A firm that rents out surface-mount placement machines needs its own supply of vacuum pick-up nozzles for chips of 1.0 x 0.5 mm. Customers use them hard, and they come back clogged with solder paste and dust. The workshop must be able to open, wash and reuse them. A nozzle gets care at most once a week, in clean indoor air.

The tip must give way when it lands and return by itself. The camera looks up at the chip, so everything around it must look dark.

The machine fixes these faces, measured from the nozzle's rear face:
- Spigot socket: 3.5 mm H7, smooth, 3.5 mm deep.
- Head: 7.6 mm diameter, 4.3 mm long. Two leaf springs grip lands 5.5 mm apart, from 1.9 to 3.1 mm, with 18° bevels on both sides.
- Station flange: 8.0 mm diameter, from 7.8 to 9.3 mm. Two round notches, 2.0 mm in diameter and 0.8 mm deep, lie 43° to each side of the plane midway between the lands.
- Suction face: at 17.0 mm, the chip's long side parallel to the lands.
- Cleaning hose: urethane, 4 mm bore, pushed over the front.

| Need | Target |
|---|---|
| Volume | 3,000 a year |
| Cost to make | at most €20 |
| Vacuum | 60 to 90 kPa below atmosphere |
| Payload | 0.1 g at 60 kPa |
| Give at the tip | at least 0.7 mm |
| Force on the chip within that travel | at most 1.2 N |
| Retraction by vacuum alone | none at 90 kPa |
| Crash load along the axis | 5 N |
| Moving mass at landing | at most 0.3 g |
| Sideways shake at the face | ±0.025 mm |
| Twist of the tip | ±1° |
| Leak, tip blocked | under a tenth of open flow |
| Cleaning | 0.2 mm wire passes straight through |
| Neighbouring parts | 0.9 mm tall, 0.2 mm from the chip's long sides |
| Life | 10 million strokes |

## Design

**What the vacuum and the chip ask for**

The vacuum that holds the chip also pulls on the moving part. Once the tip seals, the pull is the pressure times the area of the sliding fit. The return spring must beat that at 90 kPa, yet press the chip with no more than 1.2 N at full travel. These two limits size the slide.

Holding the chip is easier. A 0.3 mm mouth at 60 kPa gives 0.071 mm² x 0.06 N/mm² = 4.2 mN, against 1 mN for a 0.1 g load. The rest is margin for the machine's acceleration.

**What should move**

One layout slides an outer sleeve over a fixed tube, with the spring around the tube behind it. Spring and sliding surface would then lie open to solder paste and dust.

So a slim hollow slider runs inside a fixed body. Slider and tip together weigh about 0.2 g. The guide bore is 2.38 mm, which is 3/32 inch and a standard reamer size. Full vacuum draws the slider in with 4.45 mm² x 0.09 = 0.40 N. A 3 mm shaft would be drawn in with 0.64 N. With the same 0.4 N left for return and the same spring rate, it would press the chip with about 1.27 N at full travel. With the same length and bores it would also weigh 37 mm³ x 0.0078 g/mm³ = 0.29 g, and the tip's 0.04 g takes that past 0.3 g.

**A spring between two limits**

The spring has 0.2 mm stainless wire, a 2.0 mm mean diameter and six active coils. Its rate is 70,000 x 0.2⁴ / (8 x 2.0³ x 6) = 0.29 N/mm. It is 6.2 mm free and 3.4 mm fitted, so it gives 0.8 N at rest and 1.05 N after 0.8 mm of stroke. About 0.4 N is left to return the tip against full vacuum. Wire stress fully in is 8 x 1.05 x 2.0 x 1.145 / (π x 0.2³) = 765 MPa.

A sliding O-ring would use up much of that return force in friction. The close fit is the seal instead.

**A fit that guides and seals**

The shaft is 2.365 mm, which leaves 0.015 mm of play. At rest about 5.35 mm of it bears in the guide, and the suction face stands 3.35 mm beyond. The face can move 0.0075 + 0.015 x 3.35 / 5.35 = 0.017 mm each way. With the tip pushed in, the overhang is shorter and the bearing longer, so the shake shrinks.

Dry, this gap should leak about 0.025 l/min at 90 kPa. The open tip passes roughly 0.053 mm² x 200 m/s = 0.6 l/min. A film of VG32 oil is renewed weekly, and a groove near the slider's rear catches oil that the vacuum draws inward.

**Keeping the tip square without blocking the wire**

A cross pin through slots is the obvious key and stop, but it stands in the cleaning wire's way.

Instead, a small segment key lies in a slot across the barrel, over a flat on the slider. The flat stops the slider turning, and its two shoulders are the end stops. The flat is 1.58 mm long and the key 0.78 mm thick, which leaves 0.8 mm of stroke. With 0.01 mm between them at most, across a half-width of 0.955 mm, the tip turns 0.6° each way.

In a crash the spring takes about 1 N of the 5 N and the key takes 4 N. Over some 0.5 mm² of shoulder that is 8 MPa, which is trivial for hard steel.

A polyurethane collar holds the key down and closes its slot. Its 2.7 mm bore stretches 11% over the 3.0 mm barrel and squeezes with an estimated 1 MPa, or about 2 N on the key. A screw or a bonded cover would make washing harder.

**A dark tip that can be drilled**

A tip made in one piece with the slider would need its finest hole at the bottom of a bore some 8 mm deep. It would also have to be dark at one end and a bright ground bearing at the other. A separate tip is 4.1 mm long and can be drilled from behind. Its 2.35 mm foot covers the slider's bright end to within 0.01 mm of the edge.

The last step is 0.8 x 0.7 mm and 1.1 mm long. It overhangs a 0.5 mm chip by 0.1 mm on each long side, so 0.1 mm remains to the neighbour. The mouth leaves 0.1 mm of land on each side of the chip. Four shallow arms spread the suction along it.

Carbide would wear longer, and spark erosion would cut the hole neatly, but both work against the €20 aim. The tip is 420 stainless, hardened and blackened. Only the point of a 0.4 mm drill breaks through the face, and an engraving point opens the mouth and arms. The steel is magnetic, so it is demagnetised to let chips drop off.

**Hard steel without a distorted bore**

The body could be cut soft, hardened and then honed. Hardening would move the guide, and honing so small a bore is a slow extra step. At 3,000 a year it is cheaper to turn the body from bar sold at about 45 HRC, wear steel 450 HB, and ream the guide with carbide. The socket and the key slot's floor are ground last, located from the guide, and the body is then blackened for the camera.

The slider is 420 stainless, turned, hardened and ground. Its plain outside is easy to grind in size classes 0.003 mm apart, so each slider is paired with a body. The key comes from the body's steel. The collar is turned from black 4 x 2.7 mm tube.

**One open path for air and wire**

There are no cables or hoses inside. Air runs from the mouth through the tip, the slider's 0.8 mm bore, the spring and the 1.8 mm passage to the socket. Inside the moving parts each step narrows as a cone. The narrowest place is 0.26 mm.

**Assembly and washing**

1. Bond the tip into the slider with epoxy, in a jig that centres it and sets its long side square to the flat.
2. Pair the slider with a body.
3. Put the spring and the oiled slider in from the front, and hold the slider at half stroke.
4. Lay the key into its slot and let go.
5. Push the collar over a hollow cone that shields the tip, up to the shoulder.

To wash it, pull the collar off by hand and push the key out sideways. Slider and spring then come out.

**Check against the brief**

- Machine faces: met in nominal size. Check the socket on the machine's own spigot.
- Payload: met, over four times the weight at 60 kPa.
- Give: met, 0.8 mm.
- Force on the chip: 1.05 N fully in by calculation, before friction. That it stays within 1.2 N isn't shown: the 0.15 N left must cover friction and the spring's tolerance, so the force has to be measured before release.
- No retraction at 90 kPa: met, 0.8 N against 0.40 N.
- Crash load: met. The tip's last step sees 5 N / 0.43 mm² = 12 MPa, the key 8 MPa.
- Moving mass: met, about 0.2 g.
- Shake: met for the play, ±0.017 mm. Bonding run-out adds to it, may take 0.008 mm at most and is checked on each nozzle.
- Twist: met for the play, ±0.6°. The bonding jig's angular error adds to it, may take 0.4° at most and is checked on each nozzle.
- Leak: about 4% of open flow by estimate; to be tested.
- Cleaning wire: met, 0.26 mm at the waist.
- Neighbouring parts: met, 1.1 mm of slim tip and 0.1 mm of side gap, of which shake and twist at their limits leave about 0.07 mm.
- Dark surroundings: met as seen along the axis, apart from a hairline at the slider's edge. That stays open until it is tried under the camera; if it shows, the foot must grow past the slider's 2.365 mm.
- Hose: to be tested. The stretched collar is about 3.9 mm across and slightly more over the key, so the hose goes on snugly before it seals on the cone.
- Life: to be tested.
- Cost: not costed; quotes for 3,000 a year are needed before release. The steel tip, pre-hardened bar, reamed guide and engraved mouth serve it.

Three weak spots stay open. A steel tip wears sooner than carbide, and a worn one is replaced together with its slider; if it falls short of 10 million strokes, it must become carbide. Paired sliders and bodies must stay together through the wash, so both need a matching number, which isn't in the model yet. Beside the rear bevels, the socket's edge is only 0.28 mm wide; if it chips in trials on the spigot, the socket's 0.1 mm lead-in must shrink.

design.py (build123d, millimetres) builds the pieces and their assembly, and ends with product, the parts list, where each made piece names the folder of its shop programs. Its other words: bodies: what moves as one, the first standing still; joins: how the copies of a body hold; joints: a tree, each at 0 in the pose drawn; stops: copies that meet at the end of a range; springs: their two ends; order: each copy with the way it comes from, and how far; show: about six seconds of the product at work; stands: false if it is held, hung or bolted down; mounted: what a wall, door or bench holds; part_of: the larger machine; yearly: how many are made in a year; spec: the ratings, loads, sizes and flows of such a product; tools: tool points with their payload.

FILE: design.py
"""Sprung vacuum pick-up nozzle for 1.0 x 0.5 mm chips. Each piece is built along its own z, from the rear toward the tip."""

from math import radians, tan

from build123d import *


head_d = 7.6
head_length = 4.3
across_lands = 5.5
rear_bevel_length = 1.9
land_length = 1.2
bevel_angle = 18

# Neck, station flange, cone and barrel
neck_d = 4.0
neck_length = 3.5
neck_fillet = 0.3
flange_d = 8.0
flange_thickness = 1.5
flange_chamfer = 0.4
flange_break = 0.1  # rear edge, where the station's shutter runs on
cone_base_d = 4.7
cone_top_d = 3.4
cone_length = 0.8
barrel_d = 3.0
barrel_length = 3.6
root_radius = 0.1
edge_break = 0.05

# Notches for the pin of the changing station
notch_d = 2.0
notch_depth = 0.8
notch_angle = 43  # to each side of the head's middle plane

# Air passage and guide in the body
socket_d = 3.5  # H7, ground last, for the vacuum spigot of the placement head; beside the bevels it leaves a land of 0.28 and a wall of 0.48
socket_depth = 3.5
lead_length = 0.3  # lead-in of the socket and of the slider
lead_wide = 0.1
passage_d = 1.8  # as wide as the spring's bore, so that no ledge stops a cleaning wire
passage_chamfer = 0.2
pocket_d = 2.3  # centres the spring's end
spring_seat_z = 4.6
guide_d = 2.38
guide_length = 8.5

# Collar of black polyurethane, 95 Shore A, drawn unstretched: it seals the key's slot and holds the key down with about 2 N.
# It squeezes with 1 MPa, which leaves the guide its size, and pulls off by hand; then key, slider and spring come out for washing
collar_d = 3.7
collar_length = 2.1
collar_round = 0.15
collar_bore = 2.7  # of 4 x 2.7 tube; stretched 11% on the barrel
collar_lead = 0.15

# Slider: a closed tube. Its close fit is the seal: dry, it leaks 0.025 l/min at 90 kPa, against 0.6 l/min through the open tip
slide_play = 0.015  # sliders are ground in size classes and paired with their bodies
shaft_showing = 0.9
shaft_break = 0.03
air_bore_d = 0.8
funnel_angle = 60  # leads a cleaning wire from the spring's bore into the air bore
groove_z = 1.2  # catches the VG32 oil that the vacuum draws along the guide, and spreads it again at each stroke; oiled weekly
groove_wide = 0.5
groove_depth = 0.1
cup_d = 1.6  # takes the tip's shank
cup_depth = 1.8
cup_chamfer = 0.1
drill_point = 118

# Cross key: lies on the ground floor of a slot in the barrel, across a ground flat of the slider. The flat keys the tip, and its shoulders are the stops
stroke = 0.8
slot_wide = 0.8
slot_land = 0.6  # from the collar's rear end
slot_floor = 0.7  # from the axis
key_slip = 0.02  # play in the slot's width
key_length = 2.5
key_proud = 0.05  # above the barrel, so that the collar presses it onto the floor
key_chamfer = 0.08  # lead-in
key_play = 0.01  # over the flat, with the shaft on the far side of its guide: the tip can turn 0.6 degrees each way

# Tip: a dark insert, bonded into the slider with epoxy in a jig that centres it and sets its sides to the slider's flat. Its foot is the stop
glue_gap = 0.03
shank_length = 1.7
shank_chamfer = 0.1
foot_d = 2.35  # hides the slider's bright end from the machine's camera
foot_thick = 0.15
step_wide = 1.4
step_thick = 1.0
step_length = 1.15
step_fillet = 0.2
tip_wide = 0.8
tip_thick = 0.7
tip_length = 1.1
tip_funnel_d = 1.0
throat_d = 0.6  # keeps the finest hole short
throat_depth = 2.6
tip_hole_d = 0.4
mouth_d = 0.3  # leaves 0.1 of land on each side of a 0.5 chip
waist_d = 0.26  # where mouth and cone meet; passes a 0.2 cleaning wire
arm_length = 0.3  # four arms spread the suction along the chip, within the mouth's width
arm_angle = 20  # from the tip's long side
arm_wide = 0.08
arm_depth = 0.06
arm_vee = 60

# Spring, 0.29 N/mm: 0.8 N at rest, 1.05 N fully in; 90 kPa of vacuum draws the slider in with only 0.4 N
spring_d = 2.2
spring_wire = 0.2
spring_coils = 6
spring_free = 6.2
spring_fitted = 3.4

# Places along the nozzle, from its rear face
land_end_z = rear_bevel_length + land_length
flange_z = head_length + neck_length
cone_z = flange_z + flange_thickness
collar_z = cone_z + cone_length
mouth_z = collar_z + barrel_length
guide_z = mouth_z - guide_length
slot_z = collar_z + slot_land
key_z = slot_z + key_slip  # the spring holds the key against the slot's front wall
slider_z = spring_seat_z + spring_fitted
tip_z = mouth_z + shaft_showing - shank_length

# Sizes that follow
land_y = across_lands / 2
rear_edge_y = land_y - rear_bevel_length * tan(radians(bevel_angle))
front_edge_y = land_y - (head_length - land_end_z) * tan(radians(bevel_angle))
notch_circle_r = flange_d / 2 - notch_depth + notch_d / 2
key_d = barrel_d + 2 * key_proud
key_thick = slot_wide - key_slip
shaft_d = guide_d - slide_play
slider_length = mouth_z + shaft_showing - slider_z
flat_x = slot_floor + slide_play / 2 - key_play
flat_z = key_z - slider_z
flat_length = key_thick + stroke
shank_d = cup_d - glue_gap
step_z = shank_length + foot_thick
face_z = step_z + step_length + tip_length
arm_angles = (arm_angle, 180 - arm_angle, 180 + arm_angle, -arm_angle)
overall_length = tip_z + face_z
axis_height = flange_d / 2


def corners(sketch, *places):
    """The sketch's corners at these (radius, z) places."""
    return [sketch.vertices().sort_by_distance((r, z, 0))[0] for r, z in places]


def cone(d, angle=drill_point):
    """The length of a tool's point over this much diameter."""
    return d / 2 / tan(radians(angle / 2))


waist_z = face_z - cone(mouth_d - waist_d, arm_vee)
tip_hole_depth = waist_z - cone(tip_hole_d - waist_d)


def make_body():
    with BuildPart() as body:
        # Turned outside
        with BuildSketch(Plane.XZ) as outside:
            Polygon(
                (0, 0), (head_d / 2, 0), (head_d / 2, head_length),
                (neck_d / 2, head_length), (neck_d / 2, flange_z),
                (flange_d / 2, flange_z), (flange_d / 2, cone_z),
                (cone_base_d / 2, cone_z), (cone_top_d / 2, collar_z),
                (barrel_d / 2, collar_z), (barrel_d / 2, mouth_z), (0, mouth_z),
                align=None,
            )
            fillet(corners(outside, (neck_d / 2, head_length)), neck_fillet)
            fillet(corners(outside, (neck_d / 2, flange_z), (barrel_d / 2, collar_z)), root_radius)
            chamfer(corners(outside, (flange_d / 2, cone_z)), flange_chamfer)
            chamfer(corners(outside, (flange_d / 2, flange_z)), flange_break)
            chamfer(corners(outside, (head_d / 2, 0), (head_d / 2, head_length), (barrel_d / 2, mouth_z)), edge_break)
        revolve(axis=Axis.Z)

        # Socket, air passage, spring pocket and guide bore
        with BuildSketch(Plane.XZ):
            Polygon(
                (0, 0), (socket_d / 2 + lead_wide, 0), (socket_d / 2, lead_length), (socket_d / 2, socket_depth),
                (passage_d / 2 + passage_chamfer, socket_depth), (passage_d / 2, socket_depth + passage_chamfer), (passage_d / 2, spring_seat_z),
                (pocket_d / 2, spring_seat_z), (pocket_d / 2, guide_z),
                (guide_d / 2, guide_z), (guide_d / 2, mouth_z - edge_break), (guide_d / 2 + edge_break, mouth_z), (0, mouth_z),
                align=None,
            )
        revolve(axis=Axis.Z, mode=Mode.SUBTRACT)

        # Gripping sides: rear bevel, land, front bevel
        with BuildSketch(Plane.YZ):
            Polygon(
                (rear_edge_y, 0), (head_d, 0), (head_d, head_length), (front_edge_y, head_length),
                (land_y, land_end_z), (land_y, rear_bevel_length),
                align=None,
            )
            mirror(about=Plane.YZ)
        extrude(amount=head_d, both=True, mode=Mode.SUBTRACT)

        # Station notches
        with BuildSketch(Plane.XY.offset(flange_z)):
            with PolarLocations(notch_circle_r, 2, start_angle=-notch_angle, angular_range=2 * notch_angle, endpoint=True):
                Circle(notch_d / 2)
        extrude(amount=flange_thickness, mode=Mode.SUBTRACT)

        # Slot for the key, under the collar
        with BuildSketch(Plane.XY.offset(slot_z)):
            with Locations((-slot_floor, 0)):
                Rectangle(barrel_d / 2, barrel_d, align=(Align.MAX, Align.CENTER))
        extrude(amount=slot_wide, mode=Mode.SUBTRACT)
    return body.part


def make_slider():
    with BuildPart() as slider:
        # Ground shaft with its lead-in and oil groove
        r = shaft_d / 2
        with BuildSketch(Plane.XZ) as outside:
            Polygon((0, 0), (r - lead_wide, 0), (r, lead_length), (r, slider_length), (0, slider_length), align=None)
            chamfer(corners(outside, (r, slider_length)), shaft_break)
            with Locations((r - groove_depth, groove_z)):
                Rectangle(r, groove_wide, align=Align.MIN, mode=Mode.SUBTRACT)
        revolve(axis=Axis.Z)

        # Funnel, air bore and the cup for the tip
        cup_z = slider_length - cup_depth
        with BuildSketch(Plane.XZ):
            Polygon(
                (0, 0), (passage_d / 2, 0), (air_bore_d / 2, cone(passage_d - air_bore_d, funnel_angle)),
                (air_bore_d / 2, cup_z - cone(cup_d - air_bore_d)), (cup_d / 2, cup_z),
                (cup_d / 2, slider_length - cup_chamfer), (cup_d / 2 + cup_chamfer, slider_length), (0, slider_length),
                align=None,
            )
        revolve(axis=Axis.Z, mode=Mode.SUBTRACT)

        # Flat for the key, 0.3 clear of the air bore
        with BuildSketch(Plane.XY.offset(flat_z)):
            with Locations((-flat_x, 0)):
                Rectangle(r, shaft_d, align=(Align.MAX, Align.CENTER))
        extrude(amount=flat_length, mode=Mode.SUBTRACT)
    return slider.part


def make_tip():
    with BuildPart() as tip:
        # Shank and foot
        with BuildSketch(Plane.XZ) as outside:
            Polygon((0, 0), (shank_d / 2, 0), (shank_d / 2, shank_length), (foot_d / 2, shank_length), (foot_d / 2, step_z), (0, step_z), align=None)
            chamfer(corners(outside, (shank_d / 2, 0)), shank_chamfer)
            fillet(corners(outside, (shank_d / 2, shank_length)), root_radius)
        revolve(axis=Axis.Z)

        # First step, blended into the foot
        with BuildSketch(Plane.XY.offset(step_z)):
            Rectangle(step_wide, step_thick)
        extrude(amount=step_length)
        fillet(tip.edges().filter_by(GeomType.LINE).filter_by_position(Axis.Z, step_z - 0.01, step_z + 0.01), step_fillet)

        # Last step, with the suction face
        with BuildSketch(Plane.XY.offset(step_z + step_length)):
            Rectangle(tip_wide, tip_thick)
        extrude(amount=tip_length)

        # Air bore: each step is a cone, which leads a cleaning wire on
        with BuildSketch(Plane.XZ):
            Polygon(
                (0, 0), (tip_funnel_d / 2, 0), (throat_d / 2, cone(tip_funnel_d - throat_d, funnel_angle)), (throat_d / 2, throat_depth),
                (tip_hole_d / 2, throat_depth + cone(throat_d - tip_hole_d)), (tip_hole_d / 2, tip_hole_depth),
                (waist_d / 2, waist_z), (mouth_d / 2, face_z), (0, face_z),
                align=None,
            )
        revolve(axis=Axis.Z, mode=Mode.SUBTRACT)

        # Stretched X in the suction face
        for angle in arm_angles:
            with BuildSketch(Plane.XY.offset(face_z)):
                with PolarLocations(arm_length, 1, start_angle=angle):
                    SlotCenterPoint((-arm_length / 3, 0), (0, 0), arm_wide)
            extrude(amount=-arm_depth, taper=arm_vee / 2, mode=Mode.SUBTRACT)
    return tip.part


def make_collar():
    with BuildPart() as collar:
        with BuildSketch(Plane.XZ) as wall:
            Polygon((collar_bore / 2, 0), (collar_d / 2, 0), (collar_d / 2, collar_length), (collar_bore / 2, collar_length), align=None)
            fillet(corners(wall, (collar_d / 2, collar_length)), collar_round)
            chamfer(corners(wall, (collar_d / 2, 0)), edge_break)
            chamfer(corners(wall, (collar_bore / 2, 0)), collar_lead)
        revolve(axis=Axis.Z)
    return collar.part


def make_spring():
    with BuildPart() as spring:
        with BuildSketch():
            Circle(spring_d / 2)
            Circle(spring_d / 2 - spring_wire, mode=Mode.SUBTRACT)
        extrude(amount=spring_fitted)
    return spring.part


def make_cross_key():
    # A segment of a disc with its horns cut off
    with BuildPart() as key:
        with BuildSketch():
            Circle(key_d / 2)
        extrude(amount=key_thick)
        chamfer(key.edges().filter_by(GeomType.CIRCLE).sort_by(Axis.Z)[-1], key_proud)
        with BuildSketch():
            with Locations((-slot_floor, 0)):
                Rectangle(key_d / 2, key_length, align=(Align.MAX, Align.CENTER))
        extrude(amount=key_thick, mode=Mode.INTERSECT)
        chamfer(key.faces().sort_by(Axis.X)[-1].edges().filter_by(Axis.Y), key_chamfer)
    return key.part


def on_axis(z):
    """The point of the nozzle's axis that lies z from the rear face."""
    return [z, 0, axis_height]


if __name__ == "__main__":
    lying = (0, 90, 0)
    assembly = Compound(children=[
        Location(on_axis(0), lying) * make_body(),  # Body-1
        Location(on_axis(spring_seat_z), lying) * make_spring(),  # Spring-1
        Location(on_axis(slider_z), lying) * make_slider(),  # Slider-1
        Location(on_axis(tip_z), lying) * make_tip(),  # Tip-1
        Location(on_axis(key_z), lying) * make_cross_key(),  # Cross key-1
        Location(on_axis(collar_z), lying) * make_collar(),  # Collar-1
    ])

product = {
    "name": "SMT vacuum pick-up nozzle",
    "yearly": 3000,
    "part_of": "SMT placement machine",
    "stands": False,
    "mounted": ["Body-1"],  # clipped onto the machine's spigot by its two leaf springs
    "pieces": {
        "Body": {"folder": "body", "material": "wear steel 450 HB", "finish": "blackened steel"},  # chromium-molybdenum bar, hardened to 45 HRC as sold
        "Slider": {"folder": "slider", "material": "stainless steel 420", "finish": "stainless steel"},
        "Tip": {"folder": "tip", "material": "stainless steel 420", "finish": "blackened steel"},
        "Collar": {"folder": "collar", "material": "TPU", "finish": "black plastic"},
        "Spring": {"folder": "spring", "material": "stainless steel 304", "finish": "stainless steel"},
        "Cross key": {"folder": "cross_key", "material": "wear steel 450 HB", "finish": "steel"},  # the body's steel
    },
    "bodies": {"body": ["Body-1", "Collar-1", "Cross key-1", "Spring-1"], "slider": ["Slider-1", "Tip-1"]},
    "joins": [["Collar-1", "Body-1", "press"], ["Tip-1", "Slider-1", "glue"]],
    "joints": [{"name": "tip", "type": "slide", "on": "body", "moves": "slider", "at": on_axis(mouth_z), "axis": [-1, 0, 0], "range": [0, stroke]}],
    "stops": [
        {"joint": "tip", "at": 0, "between": ["Slider-1", "Cross key-1"]},
        {"joint": "tip", "at": stroke, "between": ["Slider-1", "Cross key-1"]},
    ],
    "springs": [{"copy": "Spring-1", "from": ["body", on_axis(spring_seat_z)], "to": ["slider", on_axis(slider_z)]}],
    # The slide is passive: motors, valve, vacuum sensor and all electrics belong to the placement machine
    "tools": [{"on": "Tip-1", "at": on_axis(overall_length), "payload_kg": 0.0001}],
    "order": [
        {"group": "tipped slider", "steps": [{"put": ["Slider-1"]}, {"put": ["Tip-1"], "from": [1, 0, 0], "travel": 3}]},
        {"put": ["Body-1"]},
        {"put": ["Spring-1"], "from": [1, 0, 0], "travel": 10},
        {"put": ["@tipped slider"], "from": [1, 0, 0], "travel": 7},
        {"put": ["Cross key-1"], "from": [0, 0, 1], "travel": 4},  # held by its ends, while the slider is held in at half stroke; its flat turns the slider true
        {"put": ["Collar-1"], "from": [1, 0, 0], "travel": 9},  # over a hollow cone that shields the tip, up to the body's shoulder
    ],
    "show": [
        {"move": {"tip": stroke / 2}, "seconds": 0.7},
        {"move": {"tip": 0}, "seconds": 0.7},
        {"move": {"tip": stroke}, "seconds": 1.0},
        {"move": {"tip": 0}, "seconds": 0.8},
        {"move": {"tip": stroke / 2}, "seconds": 0.6},
        {"move": {"tip": 0}, "seconds": 0.6},
        {"move": {"tip": stroke}, "seconds": 0.9},
        {"move": {"tip": 0}, "seconds": 0.7},
    ],
    "spec": {
        "size": [overall_length, flange_d, flange_d],
        "grams": 2.1,
        "loads": [{"on": "Tip-1", "newtons": 5, "way": [-1, 0, 0], "at": on_axis(overall_length)}],
        "flows": [{"of": "air", "bar": 0.9, "in": on_axis(overall_length - 0.3), "out": on_axis(0.5), "bore": 0.25}],  # a vacuum, 0.9 bar below atmosphere
    },
}
